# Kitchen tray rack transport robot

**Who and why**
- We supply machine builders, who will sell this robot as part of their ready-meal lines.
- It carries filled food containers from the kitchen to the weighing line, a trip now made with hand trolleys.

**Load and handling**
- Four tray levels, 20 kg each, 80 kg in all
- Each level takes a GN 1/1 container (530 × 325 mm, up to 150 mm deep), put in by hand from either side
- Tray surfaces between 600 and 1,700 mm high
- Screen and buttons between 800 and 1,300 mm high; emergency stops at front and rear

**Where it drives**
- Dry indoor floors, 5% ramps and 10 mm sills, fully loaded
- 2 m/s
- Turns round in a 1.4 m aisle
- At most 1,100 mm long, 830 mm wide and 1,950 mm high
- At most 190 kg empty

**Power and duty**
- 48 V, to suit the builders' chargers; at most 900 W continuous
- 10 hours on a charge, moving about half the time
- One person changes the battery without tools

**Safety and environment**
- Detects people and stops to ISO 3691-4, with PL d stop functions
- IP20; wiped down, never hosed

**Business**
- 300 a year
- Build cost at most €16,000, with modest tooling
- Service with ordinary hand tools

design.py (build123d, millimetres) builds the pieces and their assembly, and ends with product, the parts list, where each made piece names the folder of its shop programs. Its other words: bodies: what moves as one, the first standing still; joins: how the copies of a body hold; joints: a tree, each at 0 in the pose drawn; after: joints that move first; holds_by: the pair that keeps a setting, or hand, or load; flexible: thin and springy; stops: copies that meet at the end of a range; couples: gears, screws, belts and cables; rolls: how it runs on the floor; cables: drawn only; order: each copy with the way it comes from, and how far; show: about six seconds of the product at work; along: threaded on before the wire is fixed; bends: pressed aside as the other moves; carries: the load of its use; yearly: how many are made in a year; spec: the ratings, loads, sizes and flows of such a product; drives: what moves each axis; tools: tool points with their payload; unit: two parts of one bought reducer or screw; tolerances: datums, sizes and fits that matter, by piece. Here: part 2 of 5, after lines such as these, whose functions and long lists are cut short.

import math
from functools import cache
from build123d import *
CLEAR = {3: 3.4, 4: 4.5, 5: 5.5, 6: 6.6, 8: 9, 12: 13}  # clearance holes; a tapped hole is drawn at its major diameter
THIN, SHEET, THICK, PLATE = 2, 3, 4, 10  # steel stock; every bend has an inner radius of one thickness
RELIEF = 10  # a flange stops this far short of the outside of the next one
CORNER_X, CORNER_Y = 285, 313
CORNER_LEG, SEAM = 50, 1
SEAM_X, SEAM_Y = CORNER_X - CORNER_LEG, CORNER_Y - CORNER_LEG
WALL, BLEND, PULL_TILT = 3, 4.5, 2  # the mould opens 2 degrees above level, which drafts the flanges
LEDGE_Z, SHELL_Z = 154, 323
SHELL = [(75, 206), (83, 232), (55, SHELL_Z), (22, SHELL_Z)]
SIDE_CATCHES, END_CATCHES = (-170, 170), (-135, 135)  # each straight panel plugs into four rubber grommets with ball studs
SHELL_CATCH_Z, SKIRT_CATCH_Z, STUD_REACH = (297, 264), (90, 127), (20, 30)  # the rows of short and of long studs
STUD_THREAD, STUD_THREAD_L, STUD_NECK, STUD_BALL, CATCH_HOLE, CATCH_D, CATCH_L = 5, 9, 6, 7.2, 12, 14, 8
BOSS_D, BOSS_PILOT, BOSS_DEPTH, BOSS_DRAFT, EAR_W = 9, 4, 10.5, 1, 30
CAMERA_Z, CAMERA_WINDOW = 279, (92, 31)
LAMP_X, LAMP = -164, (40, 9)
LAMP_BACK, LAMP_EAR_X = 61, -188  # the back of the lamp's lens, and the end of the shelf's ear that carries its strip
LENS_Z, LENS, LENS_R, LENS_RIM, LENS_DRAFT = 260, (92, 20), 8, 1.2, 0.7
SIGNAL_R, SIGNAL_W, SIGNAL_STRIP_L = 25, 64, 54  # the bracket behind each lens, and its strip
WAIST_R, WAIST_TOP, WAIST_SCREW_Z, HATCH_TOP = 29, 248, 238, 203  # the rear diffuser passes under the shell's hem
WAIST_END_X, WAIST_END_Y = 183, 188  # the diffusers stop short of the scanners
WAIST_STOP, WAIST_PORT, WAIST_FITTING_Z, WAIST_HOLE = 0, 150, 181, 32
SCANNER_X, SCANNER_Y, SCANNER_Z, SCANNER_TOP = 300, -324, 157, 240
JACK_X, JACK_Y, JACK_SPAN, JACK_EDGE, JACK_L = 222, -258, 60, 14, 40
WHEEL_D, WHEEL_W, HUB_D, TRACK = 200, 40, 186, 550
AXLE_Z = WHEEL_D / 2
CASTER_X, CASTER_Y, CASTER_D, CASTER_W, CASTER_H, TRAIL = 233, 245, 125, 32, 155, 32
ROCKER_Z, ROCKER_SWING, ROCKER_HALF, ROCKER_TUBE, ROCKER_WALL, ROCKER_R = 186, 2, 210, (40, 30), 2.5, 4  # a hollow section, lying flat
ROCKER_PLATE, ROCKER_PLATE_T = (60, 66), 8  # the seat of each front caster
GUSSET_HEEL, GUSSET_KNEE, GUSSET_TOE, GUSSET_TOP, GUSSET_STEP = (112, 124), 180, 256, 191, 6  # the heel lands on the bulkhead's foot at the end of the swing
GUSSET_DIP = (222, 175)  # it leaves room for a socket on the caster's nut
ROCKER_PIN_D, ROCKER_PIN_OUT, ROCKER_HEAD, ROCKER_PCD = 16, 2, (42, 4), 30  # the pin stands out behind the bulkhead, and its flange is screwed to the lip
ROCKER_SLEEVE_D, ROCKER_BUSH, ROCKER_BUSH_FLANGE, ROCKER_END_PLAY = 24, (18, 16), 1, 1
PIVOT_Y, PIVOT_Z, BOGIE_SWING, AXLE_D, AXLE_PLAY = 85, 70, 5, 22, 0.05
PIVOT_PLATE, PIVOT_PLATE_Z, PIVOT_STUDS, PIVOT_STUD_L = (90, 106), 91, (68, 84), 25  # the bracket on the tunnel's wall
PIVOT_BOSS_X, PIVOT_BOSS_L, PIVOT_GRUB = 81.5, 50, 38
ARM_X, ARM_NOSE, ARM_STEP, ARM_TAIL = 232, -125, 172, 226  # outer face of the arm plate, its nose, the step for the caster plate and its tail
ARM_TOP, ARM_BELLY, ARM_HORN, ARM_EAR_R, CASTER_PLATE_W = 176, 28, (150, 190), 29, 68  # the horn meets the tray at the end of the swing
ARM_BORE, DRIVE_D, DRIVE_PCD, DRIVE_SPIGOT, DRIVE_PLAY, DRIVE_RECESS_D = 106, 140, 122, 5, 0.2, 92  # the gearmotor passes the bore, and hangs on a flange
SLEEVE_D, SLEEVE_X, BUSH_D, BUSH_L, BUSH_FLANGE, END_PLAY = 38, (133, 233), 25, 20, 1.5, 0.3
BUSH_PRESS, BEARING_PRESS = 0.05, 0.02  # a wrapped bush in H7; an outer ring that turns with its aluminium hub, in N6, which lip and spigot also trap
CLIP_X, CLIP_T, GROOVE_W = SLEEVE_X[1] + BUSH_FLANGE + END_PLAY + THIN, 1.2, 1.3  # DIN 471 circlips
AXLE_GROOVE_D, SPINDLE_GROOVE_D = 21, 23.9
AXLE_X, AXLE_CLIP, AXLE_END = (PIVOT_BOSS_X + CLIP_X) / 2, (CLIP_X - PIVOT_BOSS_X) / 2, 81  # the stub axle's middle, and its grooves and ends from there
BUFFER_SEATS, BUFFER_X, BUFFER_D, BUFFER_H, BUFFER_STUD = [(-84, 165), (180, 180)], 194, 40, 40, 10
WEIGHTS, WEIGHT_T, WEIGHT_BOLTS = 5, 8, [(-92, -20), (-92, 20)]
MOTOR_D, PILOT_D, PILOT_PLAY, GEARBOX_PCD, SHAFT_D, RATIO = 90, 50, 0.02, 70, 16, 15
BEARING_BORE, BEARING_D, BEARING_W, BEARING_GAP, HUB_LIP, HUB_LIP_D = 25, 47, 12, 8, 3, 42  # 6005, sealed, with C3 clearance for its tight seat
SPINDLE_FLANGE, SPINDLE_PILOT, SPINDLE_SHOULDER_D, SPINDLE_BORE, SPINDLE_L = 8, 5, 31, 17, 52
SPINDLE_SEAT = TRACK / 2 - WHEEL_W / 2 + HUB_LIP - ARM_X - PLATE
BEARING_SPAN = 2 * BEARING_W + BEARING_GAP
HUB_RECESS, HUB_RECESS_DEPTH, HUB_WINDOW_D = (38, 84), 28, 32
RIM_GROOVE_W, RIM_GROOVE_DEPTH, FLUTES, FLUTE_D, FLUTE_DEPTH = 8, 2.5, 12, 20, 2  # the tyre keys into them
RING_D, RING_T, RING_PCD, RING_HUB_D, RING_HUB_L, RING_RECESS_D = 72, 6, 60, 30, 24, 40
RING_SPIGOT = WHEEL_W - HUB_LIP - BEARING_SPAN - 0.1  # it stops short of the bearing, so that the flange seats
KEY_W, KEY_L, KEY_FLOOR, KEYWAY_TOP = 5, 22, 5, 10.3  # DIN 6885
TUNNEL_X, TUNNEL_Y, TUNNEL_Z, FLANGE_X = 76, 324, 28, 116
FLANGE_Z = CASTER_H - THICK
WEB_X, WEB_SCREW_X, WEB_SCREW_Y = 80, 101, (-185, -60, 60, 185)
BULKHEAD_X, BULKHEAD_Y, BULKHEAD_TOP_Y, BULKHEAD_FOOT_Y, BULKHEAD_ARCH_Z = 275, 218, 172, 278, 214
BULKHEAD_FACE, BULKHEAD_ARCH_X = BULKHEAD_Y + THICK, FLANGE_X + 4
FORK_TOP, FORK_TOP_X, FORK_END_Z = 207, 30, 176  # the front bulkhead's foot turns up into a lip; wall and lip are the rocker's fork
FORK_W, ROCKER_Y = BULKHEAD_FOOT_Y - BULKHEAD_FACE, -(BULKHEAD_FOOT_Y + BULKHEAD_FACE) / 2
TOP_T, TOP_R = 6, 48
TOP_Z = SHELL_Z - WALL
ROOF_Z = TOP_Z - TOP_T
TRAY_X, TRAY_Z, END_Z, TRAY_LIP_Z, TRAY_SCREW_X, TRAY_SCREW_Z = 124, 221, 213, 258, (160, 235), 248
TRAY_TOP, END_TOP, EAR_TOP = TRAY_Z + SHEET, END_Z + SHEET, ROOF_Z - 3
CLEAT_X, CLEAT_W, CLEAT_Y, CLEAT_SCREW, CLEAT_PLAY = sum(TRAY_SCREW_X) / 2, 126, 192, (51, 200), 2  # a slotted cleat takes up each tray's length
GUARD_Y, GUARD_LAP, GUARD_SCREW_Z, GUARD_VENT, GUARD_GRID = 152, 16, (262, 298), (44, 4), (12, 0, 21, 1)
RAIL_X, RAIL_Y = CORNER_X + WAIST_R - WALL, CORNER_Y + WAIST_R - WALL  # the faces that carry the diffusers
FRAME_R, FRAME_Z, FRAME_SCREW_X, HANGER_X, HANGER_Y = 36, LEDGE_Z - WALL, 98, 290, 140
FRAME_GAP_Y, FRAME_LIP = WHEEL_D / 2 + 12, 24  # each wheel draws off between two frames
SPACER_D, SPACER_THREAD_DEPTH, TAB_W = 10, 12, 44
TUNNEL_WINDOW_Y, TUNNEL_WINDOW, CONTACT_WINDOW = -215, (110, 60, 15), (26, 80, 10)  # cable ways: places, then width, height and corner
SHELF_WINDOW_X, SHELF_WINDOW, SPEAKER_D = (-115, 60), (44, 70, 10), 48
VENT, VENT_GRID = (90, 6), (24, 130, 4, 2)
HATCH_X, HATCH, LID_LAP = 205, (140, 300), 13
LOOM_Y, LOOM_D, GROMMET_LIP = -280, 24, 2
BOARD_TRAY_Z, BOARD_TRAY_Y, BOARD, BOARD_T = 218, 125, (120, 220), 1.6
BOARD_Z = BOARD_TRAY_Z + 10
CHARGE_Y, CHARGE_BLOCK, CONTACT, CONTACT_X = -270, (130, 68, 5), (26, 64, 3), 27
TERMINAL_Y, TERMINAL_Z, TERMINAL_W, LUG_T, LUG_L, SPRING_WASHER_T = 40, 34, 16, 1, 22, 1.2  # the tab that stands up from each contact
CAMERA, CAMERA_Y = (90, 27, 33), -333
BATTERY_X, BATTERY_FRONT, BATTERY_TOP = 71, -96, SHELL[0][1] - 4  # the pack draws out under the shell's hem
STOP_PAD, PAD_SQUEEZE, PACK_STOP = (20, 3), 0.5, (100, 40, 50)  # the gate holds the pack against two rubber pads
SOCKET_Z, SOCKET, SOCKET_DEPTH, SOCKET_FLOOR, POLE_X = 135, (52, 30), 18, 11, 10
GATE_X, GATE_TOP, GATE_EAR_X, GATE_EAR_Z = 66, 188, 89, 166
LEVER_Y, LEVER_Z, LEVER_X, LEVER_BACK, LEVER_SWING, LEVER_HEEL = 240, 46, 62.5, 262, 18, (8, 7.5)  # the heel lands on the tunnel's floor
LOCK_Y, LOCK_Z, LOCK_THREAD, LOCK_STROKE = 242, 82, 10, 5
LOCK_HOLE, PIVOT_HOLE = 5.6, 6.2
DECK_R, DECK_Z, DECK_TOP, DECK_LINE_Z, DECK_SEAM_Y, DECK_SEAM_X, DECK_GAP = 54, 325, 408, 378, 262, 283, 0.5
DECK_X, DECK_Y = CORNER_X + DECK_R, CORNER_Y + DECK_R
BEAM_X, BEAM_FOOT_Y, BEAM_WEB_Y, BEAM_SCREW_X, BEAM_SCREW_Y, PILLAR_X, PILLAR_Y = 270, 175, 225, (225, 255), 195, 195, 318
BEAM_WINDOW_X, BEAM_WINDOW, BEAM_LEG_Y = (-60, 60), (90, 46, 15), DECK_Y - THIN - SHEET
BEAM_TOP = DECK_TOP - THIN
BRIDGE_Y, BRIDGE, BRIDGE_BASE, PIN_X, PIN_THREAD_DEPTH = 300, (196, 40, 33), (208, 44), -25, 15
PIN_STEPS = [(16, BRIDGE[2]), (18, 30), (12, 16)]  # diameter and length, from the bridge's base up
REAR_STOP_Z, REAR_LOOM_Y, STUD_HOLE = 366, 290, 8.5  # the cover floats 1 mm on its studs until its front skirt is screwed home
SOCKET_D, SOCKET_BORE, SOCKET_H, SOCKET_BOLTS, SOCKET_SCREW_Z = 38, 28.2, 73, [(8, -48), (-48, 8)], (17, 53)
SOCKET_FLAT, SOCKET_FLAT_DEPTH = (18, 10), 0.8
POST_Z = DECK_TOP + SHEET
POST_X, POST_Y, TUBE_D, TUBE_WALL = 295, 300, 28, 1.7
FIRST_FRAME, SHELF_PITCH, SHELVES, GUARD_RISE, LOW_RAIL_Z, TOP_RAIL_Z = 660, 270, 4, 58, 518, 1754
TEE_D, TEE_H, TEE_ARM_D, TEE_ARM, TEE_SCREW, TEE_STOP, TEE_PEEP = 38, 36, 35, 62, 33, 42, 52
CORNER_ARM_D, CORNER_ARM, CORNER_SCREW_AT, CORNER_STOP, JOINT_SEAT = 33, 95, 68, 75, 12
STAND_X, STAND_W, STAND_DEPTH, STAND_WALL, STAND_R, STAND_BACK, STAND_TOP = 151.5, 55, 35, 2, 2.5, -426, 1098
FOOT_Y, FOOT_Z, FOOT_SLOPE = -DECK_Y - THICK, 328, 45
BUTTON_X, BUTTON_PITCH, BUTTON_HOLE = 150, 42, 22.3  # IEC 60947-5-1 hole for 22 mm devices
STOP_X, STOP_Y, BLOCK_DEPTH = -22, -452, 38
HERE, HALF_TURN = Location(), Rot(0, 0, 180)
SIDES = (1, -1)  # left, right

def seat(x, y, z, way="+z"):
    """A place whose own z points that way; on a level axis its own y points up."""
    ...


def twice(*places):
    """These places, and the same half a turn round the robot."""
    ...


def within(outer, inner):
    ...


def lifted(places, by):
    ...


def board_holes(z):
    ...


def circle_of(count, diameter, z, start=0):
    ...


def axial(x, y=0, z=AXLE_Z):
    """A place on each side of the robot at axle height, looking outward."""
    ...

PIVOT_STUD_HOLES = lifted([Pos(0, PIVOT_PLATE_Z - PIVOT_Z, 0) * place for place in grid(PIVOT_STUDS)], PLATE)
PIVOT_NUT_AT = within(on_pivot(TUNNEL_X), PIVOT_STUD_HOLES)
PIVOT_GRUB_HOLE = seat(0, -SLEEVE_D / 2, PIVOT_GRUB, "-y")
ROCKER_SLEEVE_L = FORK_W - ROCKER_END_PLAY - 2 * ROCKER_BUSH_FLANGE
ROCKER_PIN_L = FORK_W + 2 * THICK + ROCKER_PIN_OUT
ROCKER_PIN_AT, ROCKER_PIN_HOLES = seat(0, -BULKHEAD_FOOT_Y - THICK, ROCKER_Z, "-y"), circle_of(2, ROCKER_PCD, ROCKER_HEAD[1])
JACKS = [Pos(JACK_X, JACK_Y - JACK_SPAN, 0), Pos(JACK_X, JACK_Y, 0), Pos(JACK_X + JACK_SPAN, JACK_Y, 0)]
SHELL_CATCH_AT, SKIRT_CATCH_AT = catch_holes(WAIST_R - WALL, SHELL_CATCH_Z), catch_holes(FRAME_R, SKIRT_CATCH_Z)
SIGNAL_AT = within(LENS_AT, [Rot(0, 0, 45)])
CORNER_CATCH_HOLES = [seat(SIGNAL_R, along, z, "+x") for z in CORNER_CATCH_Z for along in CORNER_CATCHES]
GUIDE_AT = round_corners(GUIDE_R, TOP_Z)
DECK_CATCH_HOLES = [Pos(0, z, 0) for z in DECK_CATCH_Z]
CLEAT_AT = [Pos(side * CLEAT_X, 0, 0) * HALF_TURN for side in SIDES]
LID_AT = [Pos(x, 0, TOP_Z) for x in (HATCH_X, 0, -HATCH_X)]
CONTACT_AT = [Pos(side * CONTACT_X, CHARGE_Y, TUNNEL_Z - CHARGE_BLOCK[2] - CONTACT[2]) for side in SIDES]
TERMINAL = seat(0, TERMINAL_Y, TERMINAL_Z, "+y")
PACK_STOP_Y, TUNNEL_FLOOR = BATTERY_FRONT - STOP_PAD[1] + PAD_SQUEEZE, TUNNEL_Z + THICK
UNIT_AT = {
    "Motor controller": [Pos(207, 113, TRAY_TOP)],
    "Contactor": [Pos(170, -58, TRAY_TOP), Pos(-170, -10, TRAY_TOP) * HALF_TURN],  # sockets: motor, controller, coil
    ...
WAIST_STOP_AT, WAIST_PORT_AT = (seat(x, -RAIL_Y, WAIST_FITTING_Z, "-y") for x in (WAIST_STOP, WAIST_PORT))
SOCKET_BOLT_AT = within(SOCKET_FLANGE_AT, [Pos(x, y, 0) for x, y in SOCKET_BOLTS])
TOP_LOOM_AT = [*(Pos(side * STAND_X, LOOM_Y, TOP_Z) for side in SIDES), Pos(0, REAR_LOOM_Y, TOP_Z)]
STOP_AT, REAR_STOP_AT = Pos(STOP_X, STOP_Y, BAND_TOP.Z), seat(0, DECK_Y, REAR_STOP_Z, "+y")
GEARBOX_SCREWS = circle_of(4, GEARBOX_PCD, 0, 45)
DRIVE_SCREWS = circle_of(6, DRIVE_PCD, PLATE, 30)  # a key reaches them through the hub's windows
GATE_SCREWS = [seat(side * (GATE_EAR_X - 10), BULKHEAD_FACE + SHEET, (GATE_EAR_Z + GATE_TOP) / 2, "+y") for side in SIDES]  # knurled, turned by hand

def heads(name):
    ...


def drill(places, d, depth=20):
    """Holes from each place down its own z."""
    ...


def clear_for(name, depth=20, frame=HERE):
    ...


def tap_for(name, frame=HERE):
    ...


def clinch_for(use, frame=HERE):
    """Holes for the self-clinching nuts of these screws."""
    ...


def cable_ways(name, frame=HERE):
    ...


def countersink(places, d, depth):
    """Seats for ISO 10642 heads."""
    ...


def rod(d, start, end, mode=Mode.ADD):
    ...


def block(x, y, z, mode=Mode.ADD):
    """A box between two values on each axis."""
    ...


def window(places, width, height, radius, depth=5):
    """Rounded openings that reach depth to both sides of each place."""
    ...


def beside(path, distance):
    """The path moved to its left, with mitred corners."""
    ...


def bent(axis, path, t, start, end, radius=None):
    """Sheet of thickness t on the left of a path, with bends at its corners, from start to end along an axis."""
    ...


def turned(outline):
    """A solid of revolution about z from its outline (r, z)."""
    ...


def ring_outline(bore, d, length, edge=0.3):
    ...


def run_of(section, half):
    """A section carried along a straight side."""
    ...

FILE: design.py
def behind_shell(depth):
    """All that lies more than depth behind the face of an end panel."""
    face = beside(SHELL[1:3], depth)
    return run_of([*face, (0, face[1][1]), (0, face[0][1])], SEAM_X)


def shell_insert(along, size, radius, back, rim):
    """A piece that fills a window of an end panel, flush, and rests against its inside with a rim."""
    start = Plane(seat(back, along, CAMERA_Z, "+x"))
    with BuildPart() as shoulder:
        with BuildSketch(start):
            RectangleRounded(size[0] + 2 * rim, size[1] + 2 * rim, radius + rim)
        extrude(amount=30)
        add(behind_shell(WALL), mode=Mode.INTERSECT)
    with BuildPart() as insert:
        with BuildSketch(start):
            RectangleRounded(size[0] - 0.4, size[1] - 0.8, radius)
        extrude(amount=30)
        add(behind_shell(0), mode=Mode.INTERSECT)
        add(shoulder.part)
    return insert.part


def make_camera_hood():
    back = -CAMERA_Y + CAMERA[2] - CORNER_Y + 0.5
    with BuildPart() as hood:
        add(shell_insert(0, CAMERA_WINDOW, 4, back, 2))
        window([seat(back, 0, CAMERA_Z, "+x")], CAMERA_WINDOW[0] - 5, CAMERA_WINDOW[1] - 5, 3, 30)
    return hood.part


def make_lamp_lens():
    return shell_insert(LAMP_X, LAMP, 1.5, LAMP_BACK, 2)


def diffuser(start, end, at, top=WAIST_TOP):
    """A flat strip of the waist; at lays it into the robot."""
    with BuildPart() as strip:
        block((start, end), (LEDGE_Z, top), (0, WALL))
        fillet(strip.edges().filter_by(Axis.Z), 1)
        drill(within([at.inverse()], heads("Diffuser screw")), 4)  # with room for the strip to grow when warm
    return strip.part


SIDE_DIFFUSER_AT, END_DIFFUSER_AT = twice(seat(RAIL_X, 0, 0, "+x")), twice(seat(0, -RAIL_Y, 0, "-y"))


def make_side_diffuser():
    return diffuser(-WAIST_END_Y, SEAM_Y - SEAM / 2, SIDE_DIFFUSER_AT[0])


def make_rear_diffuser():
    return diffuser(SEAM / 2 - SEAM_X, WAIST_END_X, END_DIFFUSER_AT[1], HATCH_TOP)


def make_front_diffuser():
    with BuildPart() as strip:
        add(diffuser(SEAM / 2 - SEAM_X, WAIST_END_X, END_DIFFUSER_AT[0]))
        drill([Pos(x, WAIST_FITTING_Z, WALL) for x in (WAIST_STOP, WAIST_PORT)], WAIST_HOLE)
    return strip.part


def make_waist_corner():
    x, y = -RAIL_X - WALL, -RAIL_Y - WALL
    with BuildPart() as corner:
        add(bent("z", [(x, -SEAM_Y - SEAM / 2), (x, y), (-SEAM_X - SEAM / 2, y)], SHEET, LEDGE_Z, WAIST_TOP, WAIST_R - SHEET))
        clear_for("Diffuser screw")
    return corner.part


# Chassis


def make_tunnel():
    half = [(TUNNEL_X, TUNNEL_Z), (TUNNEL_X, FLANGE_Z), (FLANGE_X, FLANGE_Z)]
    with BuildPart() as tunnel:
        add(bent("y", [*((-x, z) for x, z in half[::-1]), *half], THICK, -TUNNEL_Y, TUNNEL_Y))
        window(axial(TUNNEL_X, TUNNEL_WINDOW_Y), *TUNNEL_WINDOW)
        window([Pos(side * CONTACT_X, CHARGE_Y + 8, TUNNEL_Z) for side in SIDES], *CONTACT_WINDOW)
        drill(lifted(PIVOT_NUT_AT, -PLATE), 6, THICK)
        clinch_for("Web")
        clinch_for("Bulkhead foot")
        tap_for("Charge block screw")
        tap_for("Pack stop screw")
        clear_for("Skirt frame screw")
        clear_for("Stop bracket screw")
    return tunnel.part


def make_web():
    end = FLANGE_X + 4
    with BuildPart() as web:
        add(bent("z", [(end, BULKHEAD_Y), (WEB_X, BULKHEAD_Y), (WEB_X, -BULKHEAD_Y), (end, -BULKHEAD_Y)], SHEET, CASTER_H + RELIEF, ROOF_Z - RELIEF))
        add(bent("y", [(WEB_X, TRAY_Z), (WEB_X, CASTER_H), (FLANGE_X, CASTER_H)], SHEET, RELIEF - BULKHEAD_Y, BULKHEAD_Y - RELIEF))
        add(bent("y", [(FLANGE_X, ROOF_Z), (WEB_X, ROOF_Z), (WEB_X, TRAY_Z)], SHEET, 4 - BULKHEAD_TOP_Y, BULKHEAD_TOP_Y - 4))
        cable_ways("Web trim")
        drill([Pos(WEB_SCREW_X, y, ROOF_Z) for y in WEB_SCREW_Y[1:3]], 13, 5)  # for the driver
        clear_for("Web screw")
        clear_for("Board tray screw")
        clinch_for("Bulkhead")
        clinch_for("Top plate")
    return web.part


def bulkhead(*foot):
    """What both bulkheads share, standing at the rear; foot is the end of the section. A caster rises and falls under each arch."""
    path = [(BULKHEAD_TOP_Y, ROOF_Z - THICK), (BULKHEAD_Y, ROOF_Z - THICK), (BULKHEAD_Y, CASTER_H), *foot]
    with BuildPart() as plate:
        add(bent("x", path, THICK, -BULKHEAD_X, BULKHEAD_X))
        window([seat(side * (BULKHEAD_ARCH_X + 100), BULKHEAD_Y, BULKHEAD_ARCH_Z - 50, "+y") for side in SIDES], 200, 100, 10, 70)
        cable_ways("Bulkhead trim")
        for name in ("Bulkhead screw", "Bulkhead foot screw", "Tray screw"):
            clear_for(name)
        clinch_for("Beam")
    return plate.part


def make_rear_bulkhead():
    """The pack passes through its middle, and each bogie's tail under an arch."""
    with BuildPart() as plate:
        add(bulkhead((BULKHEAD_FOOT_Y, CASTER_H)))
        window([seat(0, BULKHEAD_Y, BATTERY_TOP + 4 - 50, "+y")], 2 * (TUNNEL_X - THICK), 100, 4, 70)
        drill(GATE_SCREWS, 5, 10)
    return plate.part


def make_front_bulkhead():
    """The rocker's pin passes through its lip and its wall, which are reamed in line after folding."""
    lip, half = BULKHEAD_FOOT_Y + THICK, [(BULKHEAD_ARCH_X, FORK_END_Z), (FORK_TOP_X, FORK_TOP)]
    with BuildPart() as plate:
        add(bulkhead((lip, CASTER_H), (lip, FORK_END_Z)))
        with BuildSketch(Plane.XZ.offset(-lip)) as crest:
            Polygon(*half, *((-x, z) for x, z in half[::-1]), align=None)
            fillet(crest.vertices().group_by(Axis.Y)[-1], 20)
        extrude(amount=THICK)
        with Locations(HALF_TURN * ROCKER_PIN_AT):
            CounterSinkHole(ROCKER_PIN_D / 2, ROCKER_PIN_D / 2 + 0.5, ROCKER_PIN_L, 90)
        tap_for("Rocker screw", HALF_TURN)
    return plate.part


def side_tray(frame, rear):
    """The tray over a drive wheel, drawn on the left with its end lip toward rear; frame takes it to its side."""
    length = BULKHEAD_Y - RELIEF
    with BuildPart() as tray:
        add(bent("y", [(TRAY_X, WAIST_TOP), (TRAY_X, TRAY_Z), (RAIL_X, TRAY_Z), (RAIL_X, WAIST_TOP)], SHEET, -length, length))
        add(bent("x", [(0, TRAY_Z), (rear * BULKHEAD_Y, TRAY_Z), (rear * BULKHEAD_Y, TRAY_LIP_Z)][::rear], SHEET, TRAY_X + RELIEF, BULKHEAD_X - 5))
        for end in SIDES:
            block((RAIL_X - SHEET, RAIL_X), (end * (GUARD_Y - GUARD_LAP), end * length), (WAIST_TOP, EAR_TOP))
        fillet(tray.edges().filter_by(Axis.X).group_by(Axis.Z)[-1], 5)
        drill(SHELL_CATCH_AT, CATCH_HOLE, SHEET)
        for name in ("Diffuser screw", "Unit screw", "Guard screw"):
            tap_for(name, frame)
        clinch_for("Tray")
        clinch_for("Cleat", frame)
        clear_for("Hanger screw")
    return tray.part


def make_power_tray():
    return side_tray(HERE, 1)


def make_control_tray():
    return side_tray(HALF_TURN, -1)


def make_tray_cleat():
    with BuildPart() as cleat:
        add(bent("x", [(CLEAT_Y, TRAY_Z - SHEET), (BULKHEAD_Y, TRAY_Z - SHEET), (BULKHEAD_Y, TRAY_LIP_Z)], SHEET, -CLEAT_W / 2, CLEAT_W / 2))
        with BuildSketch(Plane.XY.offset(TRAY_Z)):
            with Locations(*((k * CLEAT_SCREW[0], CLEAT_SCREW[1]) for k in (-1, 0, 1))):  # three, so that one cleat serves left and right
                SlotCenterToCenter(2 * CLEAT_PLAY, CLEAR[5], rotation=90)
        extrude(amount=-SHEET, mode=Mode.SUBTRACT)
        clinch_for("Tray", CLEAT_AT[0])
    return cleat.part


GUARD_AT = seat(RAIL_X, 0, sum(GUARD_SCREW_Z) / 2, "+x")


def make_power_guard():
    """It closes the power tray behind the left panel, so that the 48 V terminals take a tool to reach."""
    with BuildPart() as guard:
        with BuildSketch():
            RectangleRounded(2 * GUARD_Y, EAR_TOP - WAIST_TOP - 2, 4)
            with GridLocations(*GUARD_GRID):
                SlotOverall(*GUARD_VENT, rotation=90, mode=Mode.SUBTRACT)
        extrude(amount=THIN)
        clear_for("Guard screw", frame=GUARD_AT)
    return guard.part


def make_end_shelf():
    """Its ears carry the end panel and the lamp's strip, and three studs the scanner's plate."""
    scanner_end, plain_end, back = JACK_X + 25, -CORNER_X + 2, -BULKHEAD_FACE - RELIEF
    with BuildPart() as shelf:
        block((plain_end, scanner_end), (RELIEF - RAIL_Y, back), (END_Z, END_TOP))
        block((scanner_end, JACK_X + JACK_SPAN + JACK_EDGE), (JACK_Y - JACK_EDGE, back), (END_Z, END_TOP))
        add(bent("x", [(JACK_Y, END_Z), (-BULKHEAD_FACE, END_Z), (-BULKHEAD_FACE, TRAY_LIP_Z)], SHEET, 5 - BULKHEAD_X, BULKHEAD_X - 5))
        add(bent("x", [(-RAIL_Y, WAIST_TOP), (-RAIL_Y, END_Z), (-RAIL_Y + 30, END_Z)], SHEET, plain_end, WAIST_END_X))
        for start, x in zip((LAMP_EAR_X, END_CATCHES[1] - EAR_W / 2), END_CATCHES):
            block((start, x + EAR_W / 2), (-RAIL_Y, SHEET - RAIL_Y), (WAIST_TOP, EAR_TOP))
        fillet(shelf.edges().filter_by(Axis.Y).group_by(Axis.Z)[-1], 5)
        drill(SHELL_CATCH_AT, CATCH_HOLE, SHEET)
        drill(UNIT_AT["Speaker"], SPEAKER_D)
        drill(lifted(JACKS, END_TOP), 5)
        cable_ways("Shelf trim")
        clear_for("Tray screw")
        clinch_for("Bracket")
        for name in ("Diffuser screw", "Unit screw"):
            tap_for(name)
    return shelf.part


def make_board_tray():
    with BuildPart() as tray:
        add(bent("y", [(-WEB_X, 242), (-WEB_X, BOARD_TRAY_Z), (WEB_X, BOARD_TRAY_Z), (WEB_X, 242)], THIN, -BOARD_TRAY_Y, BOARD_TRAY_Y))
        drill(board_holes(BOARD_Z), 4.2)
        clinch_for("Board tray")
    return tray.part


def make_carrier_board():
    with BuildPart() as board:
        with BuildSketch():
            Rectangle(*BOARD)
        extrude(amount=BOARD_T)
        drill(board_holes(BOARD_T), 3.2)
    return board.part


@cache
def make_skirt_frame():
    """A quarter of the frame that carries the skirt, drawn at the rear left."""
    x, y, z = CORNER_X + FRAME_R, CORNER_Y + FRAME_R, FRAME_Z - THICK
    inner_x, root, lip, ear = HANGER_X + 3, WEB_X + 2, FRAME_Z - FRAME_LIP, SKIRT_CATCH_Z[0] - EAR_W / 2
    with BuildPart() as frame:
        with BuildSketch(Plane.XY.offset(z)) as plan:
            Polygon((x - RELIEF, FRAME_GAP_Y), (x - RELIEF, CORNER_Y + 10), (CORNER_X + 10, y - RELIEF), (root, y - RELIEF), (root, 282), (FLANGE_X, 282), (150, 318), (250, 318),
                    (inner_x, 280), (inner_x, HANGER_Y + 28), (HANGER_X - 12, HANGER_Y + 12), (HANGER_X - 12, FRAME_GAP_Y), align=None)
            fillet([v for v in plan.vertices() if v.X > root and (v.X, v.Y) != (x - RELIEF, FRAME_GAP_Y)], 8)
        extrude(amount=THICK)
        add(bent("y", [(x, lip), (x, FRAME_Z), (x - 20, FRAME_Z)], THICK, FRAME_GAP_Y, CORNER_Y))
        add(bent("x", [(y, lip), (y, FRAME_Z), (y - 20, FRAME_Z)], THICK, root, CORNER_X))
        block((x - THICK, x), (SIDE_CATCHES[1] - EAR_W / 2, SIDE_CATCHES[1] + EAR_W / 2), (ear, lip))
        block((END_CATCHES[1] - EAR_W / 2, END_CATCHES[1] + EAR_W / 2), (y - THICK, y), (ear, lip))
        fillet([edge for edge in frame.edges().group_by(Axis.Z)[0] if edge.length < 2 * THICK], 8)
        drill(SKIRT_CATCH_AT, CATCH_HOLE, THICK)
        for name in ("Skirt screw", "Skirt frame screw"):
            tap_for(name)
        clear_for("Hanger foot screw")
    return frame.part


def make_scanner_skirt_frame():
    with BuildPart() as frame:
        add(make_skirt_frame())
        mirror(about=Plane.XZ, mode=Mode.REPLACE)
    return frame.part


HANGER_L, PILLAR_L = TRAY_Z - FRAME_Z, BEAM_TOP - SHEET - TOP_Z


def spacer_bar(length):
    """A round bar with an M4 thread in each end."""
    with BuildPart() as bar:
        rod(SPACER_D, 0, length)
        chamfer(bar.edges().filter_by(GeomType.CIRCLE), 0.5)
        drill([Pos(0, 0, length), Rot(180, 0, 0)], 4, SPACER_THREAD_DEPTH)
    return bar.part


def make_hanger():
    return spacer_bar(HANGER_L)


def make_pillar():
    return spacer_bar(PILLAR_L)


def make_stop_bracket():
    """It bridges the tunnel's mouth, and holds the waist stop and the charging socket behind the diffuser."""
    with BuildPart() as bracket:
        block((-FLANGE_X, WAIST_PORT + TAB_W / 2), (-TUNNEL_Y, 40 - TUNNEL_Y), (CASTER_H, CASTER_H + SHEET))
        for x in (WAIST_STOP, WAIST_PORT):
            add(bent("x", [(-RAIL_Y, WAIST_FITTING_Z + 20), (-RAIL_Y, CASTER_H), (-TUNNEL_Y, CASTER_H)], SHEET, x - TAB_W / 2, x + TAB_W / 2))
        drill([WAIST_STOP_AT, WAIST_PORT_AT], BUTTON_HOLE, SHEET)
        clear_for("Stop bracket screw")
    return bracket.part


def make_top_plate():
    with BuildPart() as plate:
        with BuildSketch(Plane.XY.offset(ROOF_Z)):
            RectangleRounded(2 * (CORNER_X + TOP_R), 2 * (CORNER_Y + TOP_R), TOP_R)
        extrude(amount=TOP_T)
        window(LID_AT, *HATCH, 15, 10)
        drill(TOP_LOOM_AT, LOOM_D)
        clear_for("Pillar foot screw")
        countersink(heads("Top plate screw"), 6, 10)
        clear_for("Beam screw")
        drill(GUIDE_AT, 4)
        tap_for("Lid screw")
        tap_for("Signal screw")
    return plate.part


def make_lid():
    with BuildPart() as lid:
        with BuildSketch():
            RectangleRounded(HATCH[0] + 2 * LID_LAP, HATCH[1] + 2 * LID_LAP, 8)
            with GridLocations(*VENT_GRID):
                SlotOverall(*VENT, rotation=90, mode=Mode.SUBTRACT)
        extrude(amount=THIN)
        clear_for("Lid screw", frame=LID_AT[0])
    return lid.part


def make_scanner_bracket():
    """Its slots open away from the corner: with the upper nuts slack it draws out with its scanner, and the lower nuts keep the level."""
    left, right, front, back = JACK_X - JACK_EDGE, SCANNER_X + 28, JACK_Y - JACK_SPAN - JACK_EDGE, JACK_Y + JACK_EDGE
    with BuildPart() as bracket:
        with BuildSketch(Plane.XY.offset(SCANNER_TOP)) as plan:
            Polygon((left, front), (right, front), (right, SCANNER_Y + 38), (JACK_X + JACK_SPAN + JACK_EDGE, back), (JACK_X, back), (left, JACK_Y), align=None)
            fillet(plan.vertices(), 5)
            with Locations(*JACKS):
                SlotCenterPoint((-JACK_EDGE, JACK_EDGE), (0, 0), CLEAR[5], mode=Mode.SUBTRACT)
        extrude(amount=SHEET)
        clear_for("Scanner screw")
    return bracket.part


def make_camera_bracket():
    with BuildPart() as bracket:
        add(bent("x", [(CAMERA_Y, CAMERA_Z + 14), (CAMERA_Y, END_TOP), (CAMERA_Y + 40, END_TOP)], SHEET, -35, 35))
        clear_for("Bracket screw")
        clear_for("Camera screw")
    return bracket.part

def make_signal_bracket():
    """It hangs under a corner of the top plate, holds the shell's corner by two grommets, and faces its strip out through the lens."""
    with BuildPart() as bracket:
        add(bent("y", [(SIGNAL_R, LENS_Z - 8), (SIGNAL_R, ROOF_Z), (SIGNAL_R - 28, ROOF_Z)], SHEET, -SIGNAL_W / 2, SIGNAL_W / 2))
        drill(CORNER_CATCH_HOLES, CATCH_HOLE, SHEET)
        clear_for("Signal screw", frame=SIGNAL_AT[0])
    return bracket.part


def make_pack_stop():
    width, foot, height = PACK_STOP
    with BuildPart() as stop:
        add(bent("x", [(PACK_STOP_Y - foot, TUNNEL_FLOOR), (PACK_STOP_Y, TUNNEL_FLOOR), (PACK_STOP_Y, TUNNEL_FLOOR + height)], SHEET, -width / 2, width / 2))
        clear_for("Pack stop screw")
    return stop.part


CHARGE_BLOCK_AT = seat(0, CHARGE_Y, TUNNEL_Z, "-z")


def make_charge_block():
    with BuildPart() as pad:
        with BuildSketch():
            RectangleRounded(*CHARGE_BLOCK[:2], 8)
        extrude(amount=CHARGE_BLOCK[2])
        countersink(within([CHARGE_BLOCK_AT.inverse()], heads("Charge block screw")), 4, 10)
        clear_for("Contact screw", frame=CHARGE_BLOCK_AT)
    return pad.part


def make_charge_contact():
    """The lead's lug is bolted to the tab, copper on copper; the two countersunk screws carry no current."""
    with BuildPart() as contact:
        with BuildSketch():
            RectangleRounded(*CONTACT[:2], 4)
        extrude(amount=CONTACT[2])
        add(bent("x", [(0, 0), (TERMINAL_Y, 0), (TERMINAL_Y, TERMINAL_Z + TERMINAL_W / 2)], CONTACT[2], -TERMINAL_W / 2, TERMINAL_W / 2))
        drill([TERMINAL], CLEAR[5], CONTACT[2])
        countersink(within([CONTACT_AT[0].inverse()], heads("Contact screw")[:2]), 4, 10)
    return contact.part


def make_battery_gate():
    y, low = BULKHEAD_FACE, TUNNEL_Z + 9
    with BuildPart() as gate:
        add(bent("z", [(-GATE_X, LEVER_BACK - 4), (-GATE_X, y), (GATE_X, y), (GATE_X, LEVER_BACK - 4)], SHEET, low, SOCKET_Z))
        block((RELIEF - GATE_X, GATE_X - RELIEF), (y, y + SHEET), (low, GATE_TOP))
        block((-GATE_EAR_X, GATE_EAR_X), (y, y + SHEET), (GATE_EAR_Z, GATE_TOP))
        window([seat(0, y, SOCKET_Z, "+y")], SOCKET[0] + 4, SOCKET[1] + 4, 4)
        drill(LEVER_PIVOTS, PIVOT_HOLE, 5)
        drill([seat(GATE_X, LOCK_Y, LOCK_Z, "+x")], LOCK_HOLE, 5)
        drill(GATE_SCREWS, CLEAR[5])
    return gate.part


LEVER_PIVOTS = [seat(GATE_X + 0.5, LEVER_Y, LEVER_Z, "+x"), seat(-GATE_X - 0.5, LEVER_Y, LEVER_Z, "-x")]


def make_battery_lever():
    front, low, high = LEVER_Y - LEVER_HEEL[0], SOCKET_Z - 35, SOCKET_Z + 15
    with BuildPart() as lever:
        add(bent("z", [(LEVER_X, front), (LEVER_X, LEVER_BACK), (-LEVER_X, LEVER_BACK), (-LEVER_X, front)], SHEET, low, high))
        for side in SIDES:
            block((side * LEVER_X, side * (LEVER_X - SHEET)), (front, LEVER_BACK - RELIEF), (LEVER_Z, high))
            block((side * LEVER_X, side * (LEVER_X - SHEET)), (front, LEVER_BACK), (LEVER_Z - LEVER_HEEL[1], LEVER_Z + 10))
        block((RELIEF - LEVER_X, LEVER_X - RELIEF), (LEVER_BACK - SHEET, LEVER_BACK), (low, high + 48))
        fillet(lever.edges().filter_by(Axis.Y).group_by(Axis.Z)[-1], 8)
        window([seat(0, LEVER_BACK, high + 24, "+y")], 85, 26, 10)  # the grip
        drill(LEVER_PIVOTS, 5, 10)
        drill([seat(GATE_X, LOCK_Y, LOCK_Z, "+x")], LOCK_THREAD, 10)
        clear_for("Plug screw")
    return lever.part


# Front rocker

ROCKER_HOLE = seat(ROCKER_TUBE[0] / 2, 0, 0, "+x")


def make_rocker_beam():
    """It lies along its own z, and the sleeve crosses it along x."""
    with BuildPart() as beam:
        with BuildSketch():
            RectangleRounded(*ROCKER_TUBE, ROCKER_R)
            RectangleRounded(*(side - 2 * ROCKER_WALL for side in ROCKER_TUBE), ROCKER_R - ROCKER_WALL, mode=Mode.SUBTRACT)
        extrude(amount=ROCKER_HALF, both=True)
        drill([ROCKER_HOLE], ROCKER_SLEEVE_D, ROCKER_TUBE[0])
    return beam.part


def make_rocker_sleeve():
    return turned(ring_outline(ROCKER_BUSH[0], ROCKER_SLEEVE_D, ROCKER_SLEEVE_L, 0.5))


def make_rocker_plate():
    """The caster's stem stands a little behind the beam's middle."""
    with BuildPart() as plate:
        with BuildSketch():
            RectangleRounded(*ROCKER_PLATE, 6)
        extrude(amount=ROCKER_PLATE_T)
        drill([Pos(0, -CASTER_Y - ROCKER_Y, ROCKER_PLATE_T)], CLEAR[12])
    return plate.part


def make_caster_gusset():
    """A pair of them flanks each end of the beam and stands on the caster's plate; their heels land flat on the bulkhead's foot."""
    belly, sole, instep = ROCKER_Z - ROCKER_TUBE[1] / 2, CASTER_H + ROCKER_PLATE_T, CASTER_X - ROCKER_PLATE[0] / 2 + GUSSET_STEP
    pin = Vector(0, ROCKER_Z)
    heel = [tuple(pin + (Vector(x, CASTER_H + THICK) - pin).rotate(Axis.Z, ROCKER_SWING))[:2] for x in GUSSET_HEEL]
    lower = [*heel, (GUSSET_HEEL[1] + GUSSET_STEP, belly), (instep - GUSSET_STEP, belly), (instep, sole), (GUSSET_TOE, sole)]
    upper = [(GUSSET_TOE, sole + GUSSET_STEP), GUSSET_DIP, (ROCKER_HALF, GUSSET_TOP), (GUSSET_KNEE, GUSSET_TOP), (heel[0][0], belly + GUSSET_STEP)]
    with BuildPart() as gusset:
        with BuildSketch() as outline:
            Polygon(*lower, *upper, align=None)
            fillet([outline.vertices().sort_by_distance((*corner, 0))[0] for corner in (*lower[2:4], *upper)], THICK)
        extrude(amount=THICK)
    return gusset.part


ROCKER_PIN_R, ROCKER_HEAD_R = (ROCKER_PIN_D - AXLE_PLAY) / 2, ROCKER_HEAD[0] / 2
ROCKER_PIN_OUTLINE = [(ROCKER_PIN_R - 1, -ROCKER_PIN_L), (ROCKER_PIN_R, 1 - ROCKER_PIN_L), (ROCKER_PIN_R, 0), (ROCKER_HEAD_R, 0), (ROCKER_HEAD_R, ROCKER_HEAD[1] - 0.5), (ROCKER_HEAD_R - 0.5, ROCKER_HEAD[1])]


def make_rocker_pin():
    """Two screws through its flange keep it in, and keep it from turning in the fork."""
    with BuildPart() as pin:
        add(turned([(0, -ROCKER_PIN_L), *ROCKER_PIN_OUTLINE, (0, ROCKER_HEAD[1])]))
        drill(ROCKER_PIN_HOLES, CLEAR[4], ROCKER_HEAD[1])
    return pin.part


# Bogies and drive wheels


def make_pivot_plate():
    with BuildPart() as plate:
        with BuildSketch():
            with Locations((0, PIVOT_PLATE_Z - PIVOT_Z)):
                RectangleRounded(*PIVOT_PLATE, 10)
        extrude(amount=PLATE)
        drill([Pos(0, 0, PLATE)], SLEEVE_D + 0.3)
        drill(PIVOT_STUD_HOLES, CLEAR[6])
    return plate.part


def make_pivot_boss():
    """It stands half way into its plate, which leaves room behind it for the axle's circlip."""
    with BuildPart() as boss:
        add(turned(ring_outline(AXLE_D, SLEEVE_D, PIVOT_BOSS_L, 0.5)))
        drill([PIVOT_GRUB_HOLE], 6, SLEEVE_D / 2)
    return boss.part


def make_pivot_axle():
    r, groove = (AXLE_D - AXLE_PLAY) / 2, AXLE_GROOVE_D / 2
    end = [(r, AXLE_CLIP), (groove, AXLE_CLIP), (groove, AXLE_CLIP + GROOVE_W), (r, AXLE_CLIP + GROOVE_W), (r, AXLE_END - 0.5), (r - 0.5, AXLE_END), (0, AXLE_END)]
    return turned([*((a, -b) for a, b in end[::-1]), *end])


def make_arm_plate():
    """Its tail lies on the caster plate, its belly stays 35 mm from the caster's tyre, and its horn lands flat on the tray."""
    pivot, rump = Vector(PIVOT_Y, PIVOT_Z), PIVOT_Y + ARM_EAR_R
    horn = [tuple(pivot + (Vector(y, TRAY_Z) - pivot).rotate(Axis.Z, -BOGIE_SWING))[:2] for y in ARM_HORN[::-1]]
    tail = [(ARM_STEP, CASTER_H), (ARM_STEP, CASTER_H + PLATE), (ARM_TAIL, CASTER_H + PLATE)]
    rounded = [(ARM_TAIL, ARM_TOP + 4), *horn, (rump, ARM_TOP), (ARM_NOSE + 20, ARM_TOP), (ARM_NOSE, AXLE_Z + 46), (ARM_NOSE, AXLE_Z - 46), (-30, ARM_BELLY), (30, ARM_BELLY),
               (rump, PIVOT_Z - ARM_EAR_R), (rump, AXLE_Z + 8)]
    with BuildPart() as arm:
        with BuildSketch() as outline:
            Polygon(*((y, z - AXLE_Z) for y, z in (*tail, *rounded)), align=None)
            fillet([outline.vertices().sort_by_distance((y, z - AXLE_Z, 0))[0] for y, z in rounded], 12)
        extrude(amount=PLATE)
        drill([Pos(0, 0, PLATE)], ARM_BORE)
        drill([Pos(PIVOT_Y, PIVOT_Z - AXLE_Z, PLATE)], SLEEVE_D + 0.3)
        drill(DRIVE_SCREWS, 6)
        drill([Pos(y, z, PLATE) for y, z in WEIGHT_BOLTS], 8)
    return arm.part


DRIVE_SPIGOT_R = (ARM_BORE - DRIVE_PLAY) / 2
DRIVE_BACK = [(DRIVE_SPIGOT_R - 1, -DRIVE_SPIGOT), (DRIVE_SPIGOT_R, 1 - DRIVE_SPIGOT), (DRIVE_SPIGOT_R, 0), (DRIVE_D / 2, 0)]
DRIVE_BORE = [(DRIVE_RECESS_D / 2, -DRIVE_SPIGOT), (DRIVE_RECESS_D / 2, 0), (PILOT_D / 2 + 0.5, 0), (PILOT_D / 2, 0.5)]


def make_drive_flange():
    """Gearbox and spindle are screwed together through it; with its six screws out, they draw off the arm as one, with the wheel."""
    with BuildPart() as flange:
        add(turned([*DRIVE_BACK, (DRIVE_D / 2, PLATE - 0.5), (DRIVE_D / 2 - 0.5, PLATE), (PILOT_D / 2 + 0.5, PLATE), (PILOT_D / 2, PLATE - 0.5), *DRIVE_BORE[::-1]]))
        drill([*lifted(GEARBOX_SCREWS, PLATE), *DRIVE_SCREWS], CLEAR[6], PLATE)
    return flange.part


def make_caster_plate():
    half, reach = CASTER_PLATE_W / 2, CASTER_Y - ARM_STEP
    with BuildPart() as plate:
        with BuildSketch() as outline:
            Polygon((-half, -reach), (half, -reach), (half, half), (-half, half), align=None)
            fillet(outline.vertices(), 14)
        extrude(amount=PLATE)
        drill([Pos(0, 0, PLATE)], CLEAR[12])
    return plate.part


def make_buffer_pad():
    """It stands out from the arm's inner face."""
    root, half = ARM_X - PLATE - BUFFER_X, BUFFER_D / 2
    with BuildPart() as pad:
        with BuildSketch() as outline:
            Polygon((-half, -half), (root, -half), (root, half), (-half, half), align=None)
            fillet(outline.vertices().group_by(Axis.X)[0], 15)
        extrude(amount=PLATE)
        drill([Pos(0, 0, PLATE)], 8)
    return pad.part


SLEEVE_L = SLEEVE_X[1] - SLEEVE_X[0]
SLEEVE_OUTLINE = ring_outline(BUSH_D, SLEEVE_D, SLEEVE_L, 0.5)


def make_pivot_sleeve():
    return turned(SLEEVE_OUTLINE)


def make_spacer_disc():
    with BuildPart() as disc:
        rod(36, 0, THIN)
        rod(AXLE_D + 0.3, 0, THIN, Mode.SUBTRACT)
    return disc.part


def make_traction_plate():
    with BuildPart() as weight:
        with BuildSketch():
            with Locations(((ARM_NOSE - 28) / 2, 0)):
                RectangleRounded(-ARM_NOSE - 28, 92, 6)
            Circle(MOTOR_D / 2 + 2, mode=Mode.SUBTRACT)
        extrude(amount=WEIGHT_T)
        drill([Pos(y, z, WEIGHT_T) for y, z in WEIGHT_BOLTS], CLEAR[8])
    return weight.part


SEAT_R, PILOT_R, SPINDLE_CLIP = BEARING_BORE / 2, (PILOT_D - PILOT_PLAY) / 2, SPINDLE_SEAT + BEARING_SPAN
SPINDLE_FRONT = [(SEAT_R - 0.5, SPINDLE_L), (SEAT_R, SPINDLE_L - 0.5), (SEAT_R, SPINDLE_SEAT), (SPINDLE_SHOULDER_D / 2, SPINDLE_SEAT), (SPINDLE_SHOULDER_D / 2, SPINDLE_FLANGE),
                 (MOTOR_D / 2 - 0.5, SPINDLE_FLANGE), (MOTOR_D / 2, SPINDLE_FLANGE - 0.5)]
SPINDLE_BACK = [(PILOT_R - 0.5, -SPINDLE_PILOT), (PILOT_R, 0.5 - SPINDLE_PILOT), (PILOT_R, 0), (MOTOR_D / 2, 0)]


def make_spindle():
    with BuildPart() as spindle:
        add(turned([(SPINDLE_BORE / 2, SPINDLE_L), *SPINDLE_FRONT, *SPINDLE_BACK[::-1], (SPINDLE_BORE / 2, -SPINDLE_PILOT)]))
        add(make_ring(SPINDLE_GROOVE_D, (BEARING_D, SPINDLE_CLIP, SPINDLE_CLIP + GROOVE_W)), mode=Mode.SUBTRACT)
        countersink(lifted(GEARBOX_SCREWS, SPINDLE_FLANGE), 6, 12)
    return spindle.part


HUB_SEAT_R = (BEARING_D - BEARING_PRESS) / 2
HUB_BORE = [(HUB_SEAT_R + 0.5, WHEEL_W), (HUB_SEAT_R, WHEEL_W - 0.5), (HUB_SEAT_R, HUB_LIP), (HUB_LIP_D / 2, HUB_LIP), (HUB_LIP_D / 2, 0)]
HUB_WINDOWS, HUB_THREADS, HUB_THREAD_DEPTH = circle_of(6, sum(HUB_RECESS), WHEEL_W, 30), circle_of(6, RING_PCD, WHEEL_W), 14
RIM_GROOVE_Z, RIM_GROOVE_D = ((WHEEL_W - RIM_GROOVE_W) / 2, (WHEEL_W + RIM_GROOVE_W) / 2), HUB_D - 2 * RIM_GROOVE_DEPTH
FLUTE_AT = circle_of(FLUTES, HUB_D + FLUTE_D - 2 * FLUTE_DEPTH, WHEEL_W)


def keyed_rim():
    """The groove holds the tyre sideways, and the flutes drive it."""
    with BuildPart() as rim:
        rod(HUB_D, 0, WHEEL_W)
        add(make_ring(RIM_GROOVE_D, (WHEEL_D, *RIM_GROOVE_Z)), mode=Mode.SUBTRACT)
        drill(FLUTE_AT, FLUTE_D, WHEEL_W / 2)
    return rim.part


def make_wheel_hub():
    with BuildPart() as hub:
        add(keyed_rim())
        add(turned([(0, 0), (0, WHEEL_W), *HUB_BORE]), mode=Mode.SUBTRACT)
        with BuildSketch(Plane.XY.offset(WHEEL_W)):
            Circle(HUB_RECESS[1])
            Circle(HUB_RECESS[0], mode=Mode.SUBTRACT)
        extrude(amount=-HUB_RECESS_DEPTH, mode=Mode.SUBTRACT)
        drill(HUB_WINDOWS, HUB_WINDOW_D, WHEEL_W)
        drill(HUB_THREADS, 5, HUB_THREAD_DEPTH)
    return hub.part


def make_tyre():
    with BuildPart() as tyre:
        rod(WHEEL_D, 0, WHEEL_W)
        fillet(tyre.edges().filter_by(GeomType.CIRCLE), 4)
        add(keyed_rim(), mode=Mode.SUBTRACT)
    return tyre.part


SPIGOT_R = BEARING_D / 2 - 0.1  # the ring centres on the shaft, so the spigot has play
RING_BORE = [(RING_RECESS_D / 2, -RING_SPIGOT), (RING_RECESS_D / 2, 0), (SHAFT_D / 2 + 0.5, 0), (SHAFT_D / 2, 0.5), (SHAFT_D / 2, RING_HUB_L)]
RING_BACK = [(SPIGOT_R - 0.5, -RING_SPIGOT), (SPIGOT_R, 0.5 - RING_SPIGOT), (SPIGOT_R, 0), (RING_D / 2, 0)]
RING_FRONT = [(RING_HUB_D / 2 - 1, RING_HUB_L), (RING_HUB_D / 2, RING_HUB_L - 1), (RING_HUB_D / 2, RING_T), (RING_D / 2 - 0.5, RING_T), (RING_D / 2, RING_T - 0.5)]
RING_HOLES = circle_of(6, RING_PCD, RING_T)


def make_wheel_ring():
    with BuildPart() as ring:
        add(turned([*RING_BACK, *RING_FRONT[::-1], *RING_BORE[::-1]]))
        block((0, KEYWAY_TOP), (-KEY_W / 2, KEY_W / 2), (0, RING_HUB_L), Mode.SUBTRACT)
        drill(RING_HOLES, CLEAR[5], RING_T)
    return ring.part


INNER_SPACER, OUTER_SPACER = (BEARING_BORE + 0.1, SPINDLE_SHOULDER_D), (HUB_LIP_D, BEARING_D - 0.1)


def make_inner_spacer():
    return turned(ring_outline(*INNER_SPACER, BEARING_GAP))


def make_outer_spacer():
    return turned(ring_outline(*OUTER_SPACER, BEARING_GAP))


# Deck


def make_deck_cover():
    with BuildPart() as cover:
        with BuildSketch(Plane.XY.offset(BEAM_TOP)):
            RectangleRounded(2 * DECK_X, 2 * DECK_Y, DECK_R)
            with Locations((DECK_X, 0), (-DECK_X, 0)):
                Rectangle(12, 2 * DECK_SEAM_Y + 4, mode=Mode.SUBTRACT)
            with Locations((0, DECK_Y), (0, -DECK_Y)):
                Rectangle(2 * DECK_SEAM_X + 4, 12, mode=Mode.SUBTRACT)
        extrude(amount=THIN)
        add(bent("y", [(DECK_X, DECK_LINE_Z), (DECK_X, DECK_TOP), (-DECK_X, DECK_TOP), (-DECK_X, DECK_LINE_Z)], THIN, -DECK_SEAM_Y, DECK_SEAM_Y))
        add(bent("x", [(DECK_Y, DECK_Z), (DECK_Y, DECK_TOP), (-DECK_Y, DECK_TOP), (-DECK_Y, DECK_Z)], THIN, -DECK_SEAM_X, DECK_SEAM_X))
        drill(SOCKET_BOLT_AT, STUD_HOLE)
        drill([REAR_STOP_AT], BUTTON_HOLE)
        drill(FOOT_LOOM_AT, LOOM_D + 6)
        for name in ("Foot screw", "Bridge screw", "Pin screw"):
            clear_for(name)
    return cover.part


FOOT_LOOM_AT = [seat(side * STAND_X, FOOT_Y, FOOT_Z + 36, "-y") for side in SIDES]


def make_deck_corner():
    with BuildPart() as corner:
        add(bent("z", [(DECK_R, DECK_SEAM_Y + DECK_GAP - CORNER_Y), (DECK_R, DECK_R), (DECK_SEAM_X + DECK_GAP - CORNER_X, DECK_R)], THIN, 0, BEAM_TOP - DECK_Z, DECK_R - THIN))
    return corner.part


def make_deck_side():
    with BuildPart() as strip:
        Box(2 * DECK_SEAM_Y, DECK_LINE_Z - DECK_GAP - DECK_Z, THIN, align=(Align.CENTER, Align.MIN, Align.MIN))
        fillet(strip.edges().filter_by(Axis.Z), 1)
    return strip.part


def make_deck_tab():
    """Its foot is welded under the cover; it hangs behind a side strip, and holds two grommets."""
    with BuildPart() as tab:
        add(bent("x", [(BEAM_TOP, -25), (BEAM_TOP, 0), (DECK_Z + THIN, 0)], SHEET, -EAR_W / 2, EAR_W / 2))
        fillet(tab.edges().filter_by(Axis.Z).group_by(Axis.Y)[0], 8)
        drill(DECK_CATCH_HOLES, CATCH_HOLE)
    return tab.part


def beam():
    """What both beams share, standing at the rear."""
    under = BEAM_TOP - SHEET
    with BuildPart() as plate:
        add(bent("x", [(BEAM_FOOT_Y, TOP_Z), (BEAM_WEB_Y, TOP_Z), (BEAM_WEB_Y, under), (BEAM_LEG_Y - RELIEF, under)], SHEET, -BEAM_X, BEAM_X))
        with BuildSketch(Plane.XY.offset(under)):
            with Locations((0, POST_Y - 20)):
                RectangleRounded(2 * POST_X + 44, 88, 10)
        extrude(amount=SHEET)
        window([seat(x, BEAM_WEB_Y, (TOP_Z + BEAM_TOP) / 2, "+y") for x in BEAM_WINDOW_X], *BEAM_WINDOW)
        drill(SOCKET_BOLT_AT, 6)
        countersink(heads("Pillar screw"), 4, 5)
        clear_for("Beam screw")
    return plate.part


def make_deck_beam():
    """The front beam; its leg backs the cover's skirt and carries the console."""
    under = BEAM_TOP - SHEET
    with BuildPart() as plate:
        add(beam())
        add(bent("x", [(POST_Y + 30, under), (BEAM_LEG_Y, under), (BEAM_LEG_Y, FOOT_Z)], SHEET, 50 - BEAM_X, BEAM_X - 50))
        drill(within([HALF_TURN], FOOT_LOOM_AT), LOOM_D + 6)
        clinch_for("Foot", HALF_TURN)
    return plate.part


def make_rear_beam():
    """It has no leg and ends 13 mm short of the cover's skirt, so the cover drops on freely."""
    with BuildPart() as plate:
        add(beam())
        window([Pos(0, DECK_Y, BEAM_TOP)], 44, 2 * (BLOCK_DEPTH + 9), 6)  # the rear stop passes
        drill(lifted([*heads("Bridge screw"), *heads("Pin screw")], 5), 14)
    return plate.part


def make_deck_gusset():
    """Two stand in the front beam behind each foot of the console."""
    with BuildPart() as gusset:
        with BuildSketch() as outline:
            Rectangle(BEAM_LEG_Y - BEAM_WEB_Y, BEAM_TOP - SHEET - FOOT_Z)
            chamfer(outline.vertices().group_by(Axis.Y)[-1], 5)
            SlotOverall(85, 35, mode=Mode.SUBTRACT)
        extrude(amount=SHEET / 2, both=True)
    return gusset.part


BRIDGE_AT = Pos(0, BRIDGE_Y, DECK_TOP)


def make_bridge():
    x, z = BRIDGE[0] / 2, BRIDGE[2]
    with BuildPart() as bridge:
        add(bent("y", [(x, 0), (x, z), (-x, z), (-x, 0)], SHEET, -BRIDGE[1] / 2, BRIDGE[1] / 2))
        drill([Pos(PIN_X, 0, z)], PIN_STEPS[0][0] + 0.5)
    return bridge.part


def make_bridge_base():
    with BuildPart() as base:
        with BuildSketch():
            RectangleRounded(*BRIDGE_BASE, 3)
        extrude(amount=SHEET)
        tap_for("Bridge screw", BRIDGE_AT)
        clear_for("Pin screw", frame=BRIDGE_AT)
    return base.part


def deck_pin_outline():
    """The foot from the base upward, and the head from the tip downward."""
    (d1, l1), (d2, l2), (d3, l3) = PIN_STEPS
    return ([(d1 / 2 - 0.5, 0), (d1 / 2, 0.5), (d1 / 2, l1), (d2 / 2, l1)],
            [(d3 / 2 - 1.5, l1 + l2 + l3), (d3 / 2, l1 + l2 + l3 - 1.5), (d3 / 2, l1 + l2), (d2 / 2 - 1, l1 + l2), (d2 / 2, l1 + l2 - 1)])


def make_deck_pin():
    foot, head = deck_pin_outline()
    with BuildPart() as pin:
        add(turned([(0, 0), *foot, *head[::-1], (0, head[0][1])]))
        rod(6, 0, PIN_THREAD_DEPTH, Mode.SUBTRACT)
    return pin.part


def make_socket_flange():
    with BuildPart() as flange:
        with BuildSketch() as outline:
            Polygon((23, -60), (23, 23), (-60, 23), (-60, -4), (-4, -60), align=None)
            fillet(outline.vertices().sort_by_distance((23, 23, 0))[0], 22)
            fillet([v for v in outline.vertices() if min(v.X, v.Y) < -59], 9)
        extrude(amount=SHEET)
        drill([Pos(x, y, SHEET) for x, y in SOCKET_BOLTS], CLEAR[6])
    return flange.part


SOCKET_RIM = [(SOCKET_D / 2 - 2, SOCKET_H), (SOCKET_D / 2, SOCKET_H - 3)]
SOCKET_INSIDE = [(SOCKET_BORE / 2 + 0.5, SOCKET_H), (SOCKET_BORE / 2, SOCKET_H - 0.5), (SOCKET_BORE / 2, 0)]
SOCKET_THREADS = [seat(SOCKET_D / 2, 0, z, "+x") for z in SOCKET_SCREW_Z]


def make_socket_sleeve():
    with BuildPart() as sleeve:
        add(turned([(SOCKET_D / 2, 0), *SOCKET_RIM[::-1], *SOCKET_INSIDE]))
        with BuildSketch(*(Plane(place) for place in SOCKET_THREADS)):
            SlotOverall(*SOCKET_FLAT, rotation=90)
        extrude(amount=-SOCKET_FLAT_DEPTH, mode=Mode.SUBTRACT)
        drill(SOCKET_THREADS, 5, 10)
    return sleeve.part


# Rack
POST_L, RAIL_L, TOP_RAIL_L = TOP_RAIL_Z + TUBE_D / 2 - POST_Z, 2 * (POST_X - TEE_STOP), 2 * (POST_Y - TEE_STOP)
END_TUBE_L, SIDE_TUBE_L = 2 * (POST_X - CORNER_STOP), 2 * (POST_Y - CORNER_STOP)


def rack_tube(length):
    with BuildPart() as tube:
        with BuildSketch():
            Circle(TUBE_D / 2)
            Circle(TUBE_D / 2 - TUBE_WALL, mode=Mode.SUBTRACT)
        extrude(amount=length / 2, both=True)
    return tube.part


def make_rack_post():
    return rack_tube(POST_L)


def make_rail():
    return rack_tube(RAIL_L)


def make_top_rail():
    return rack_tube(TOP_RAIL_L)
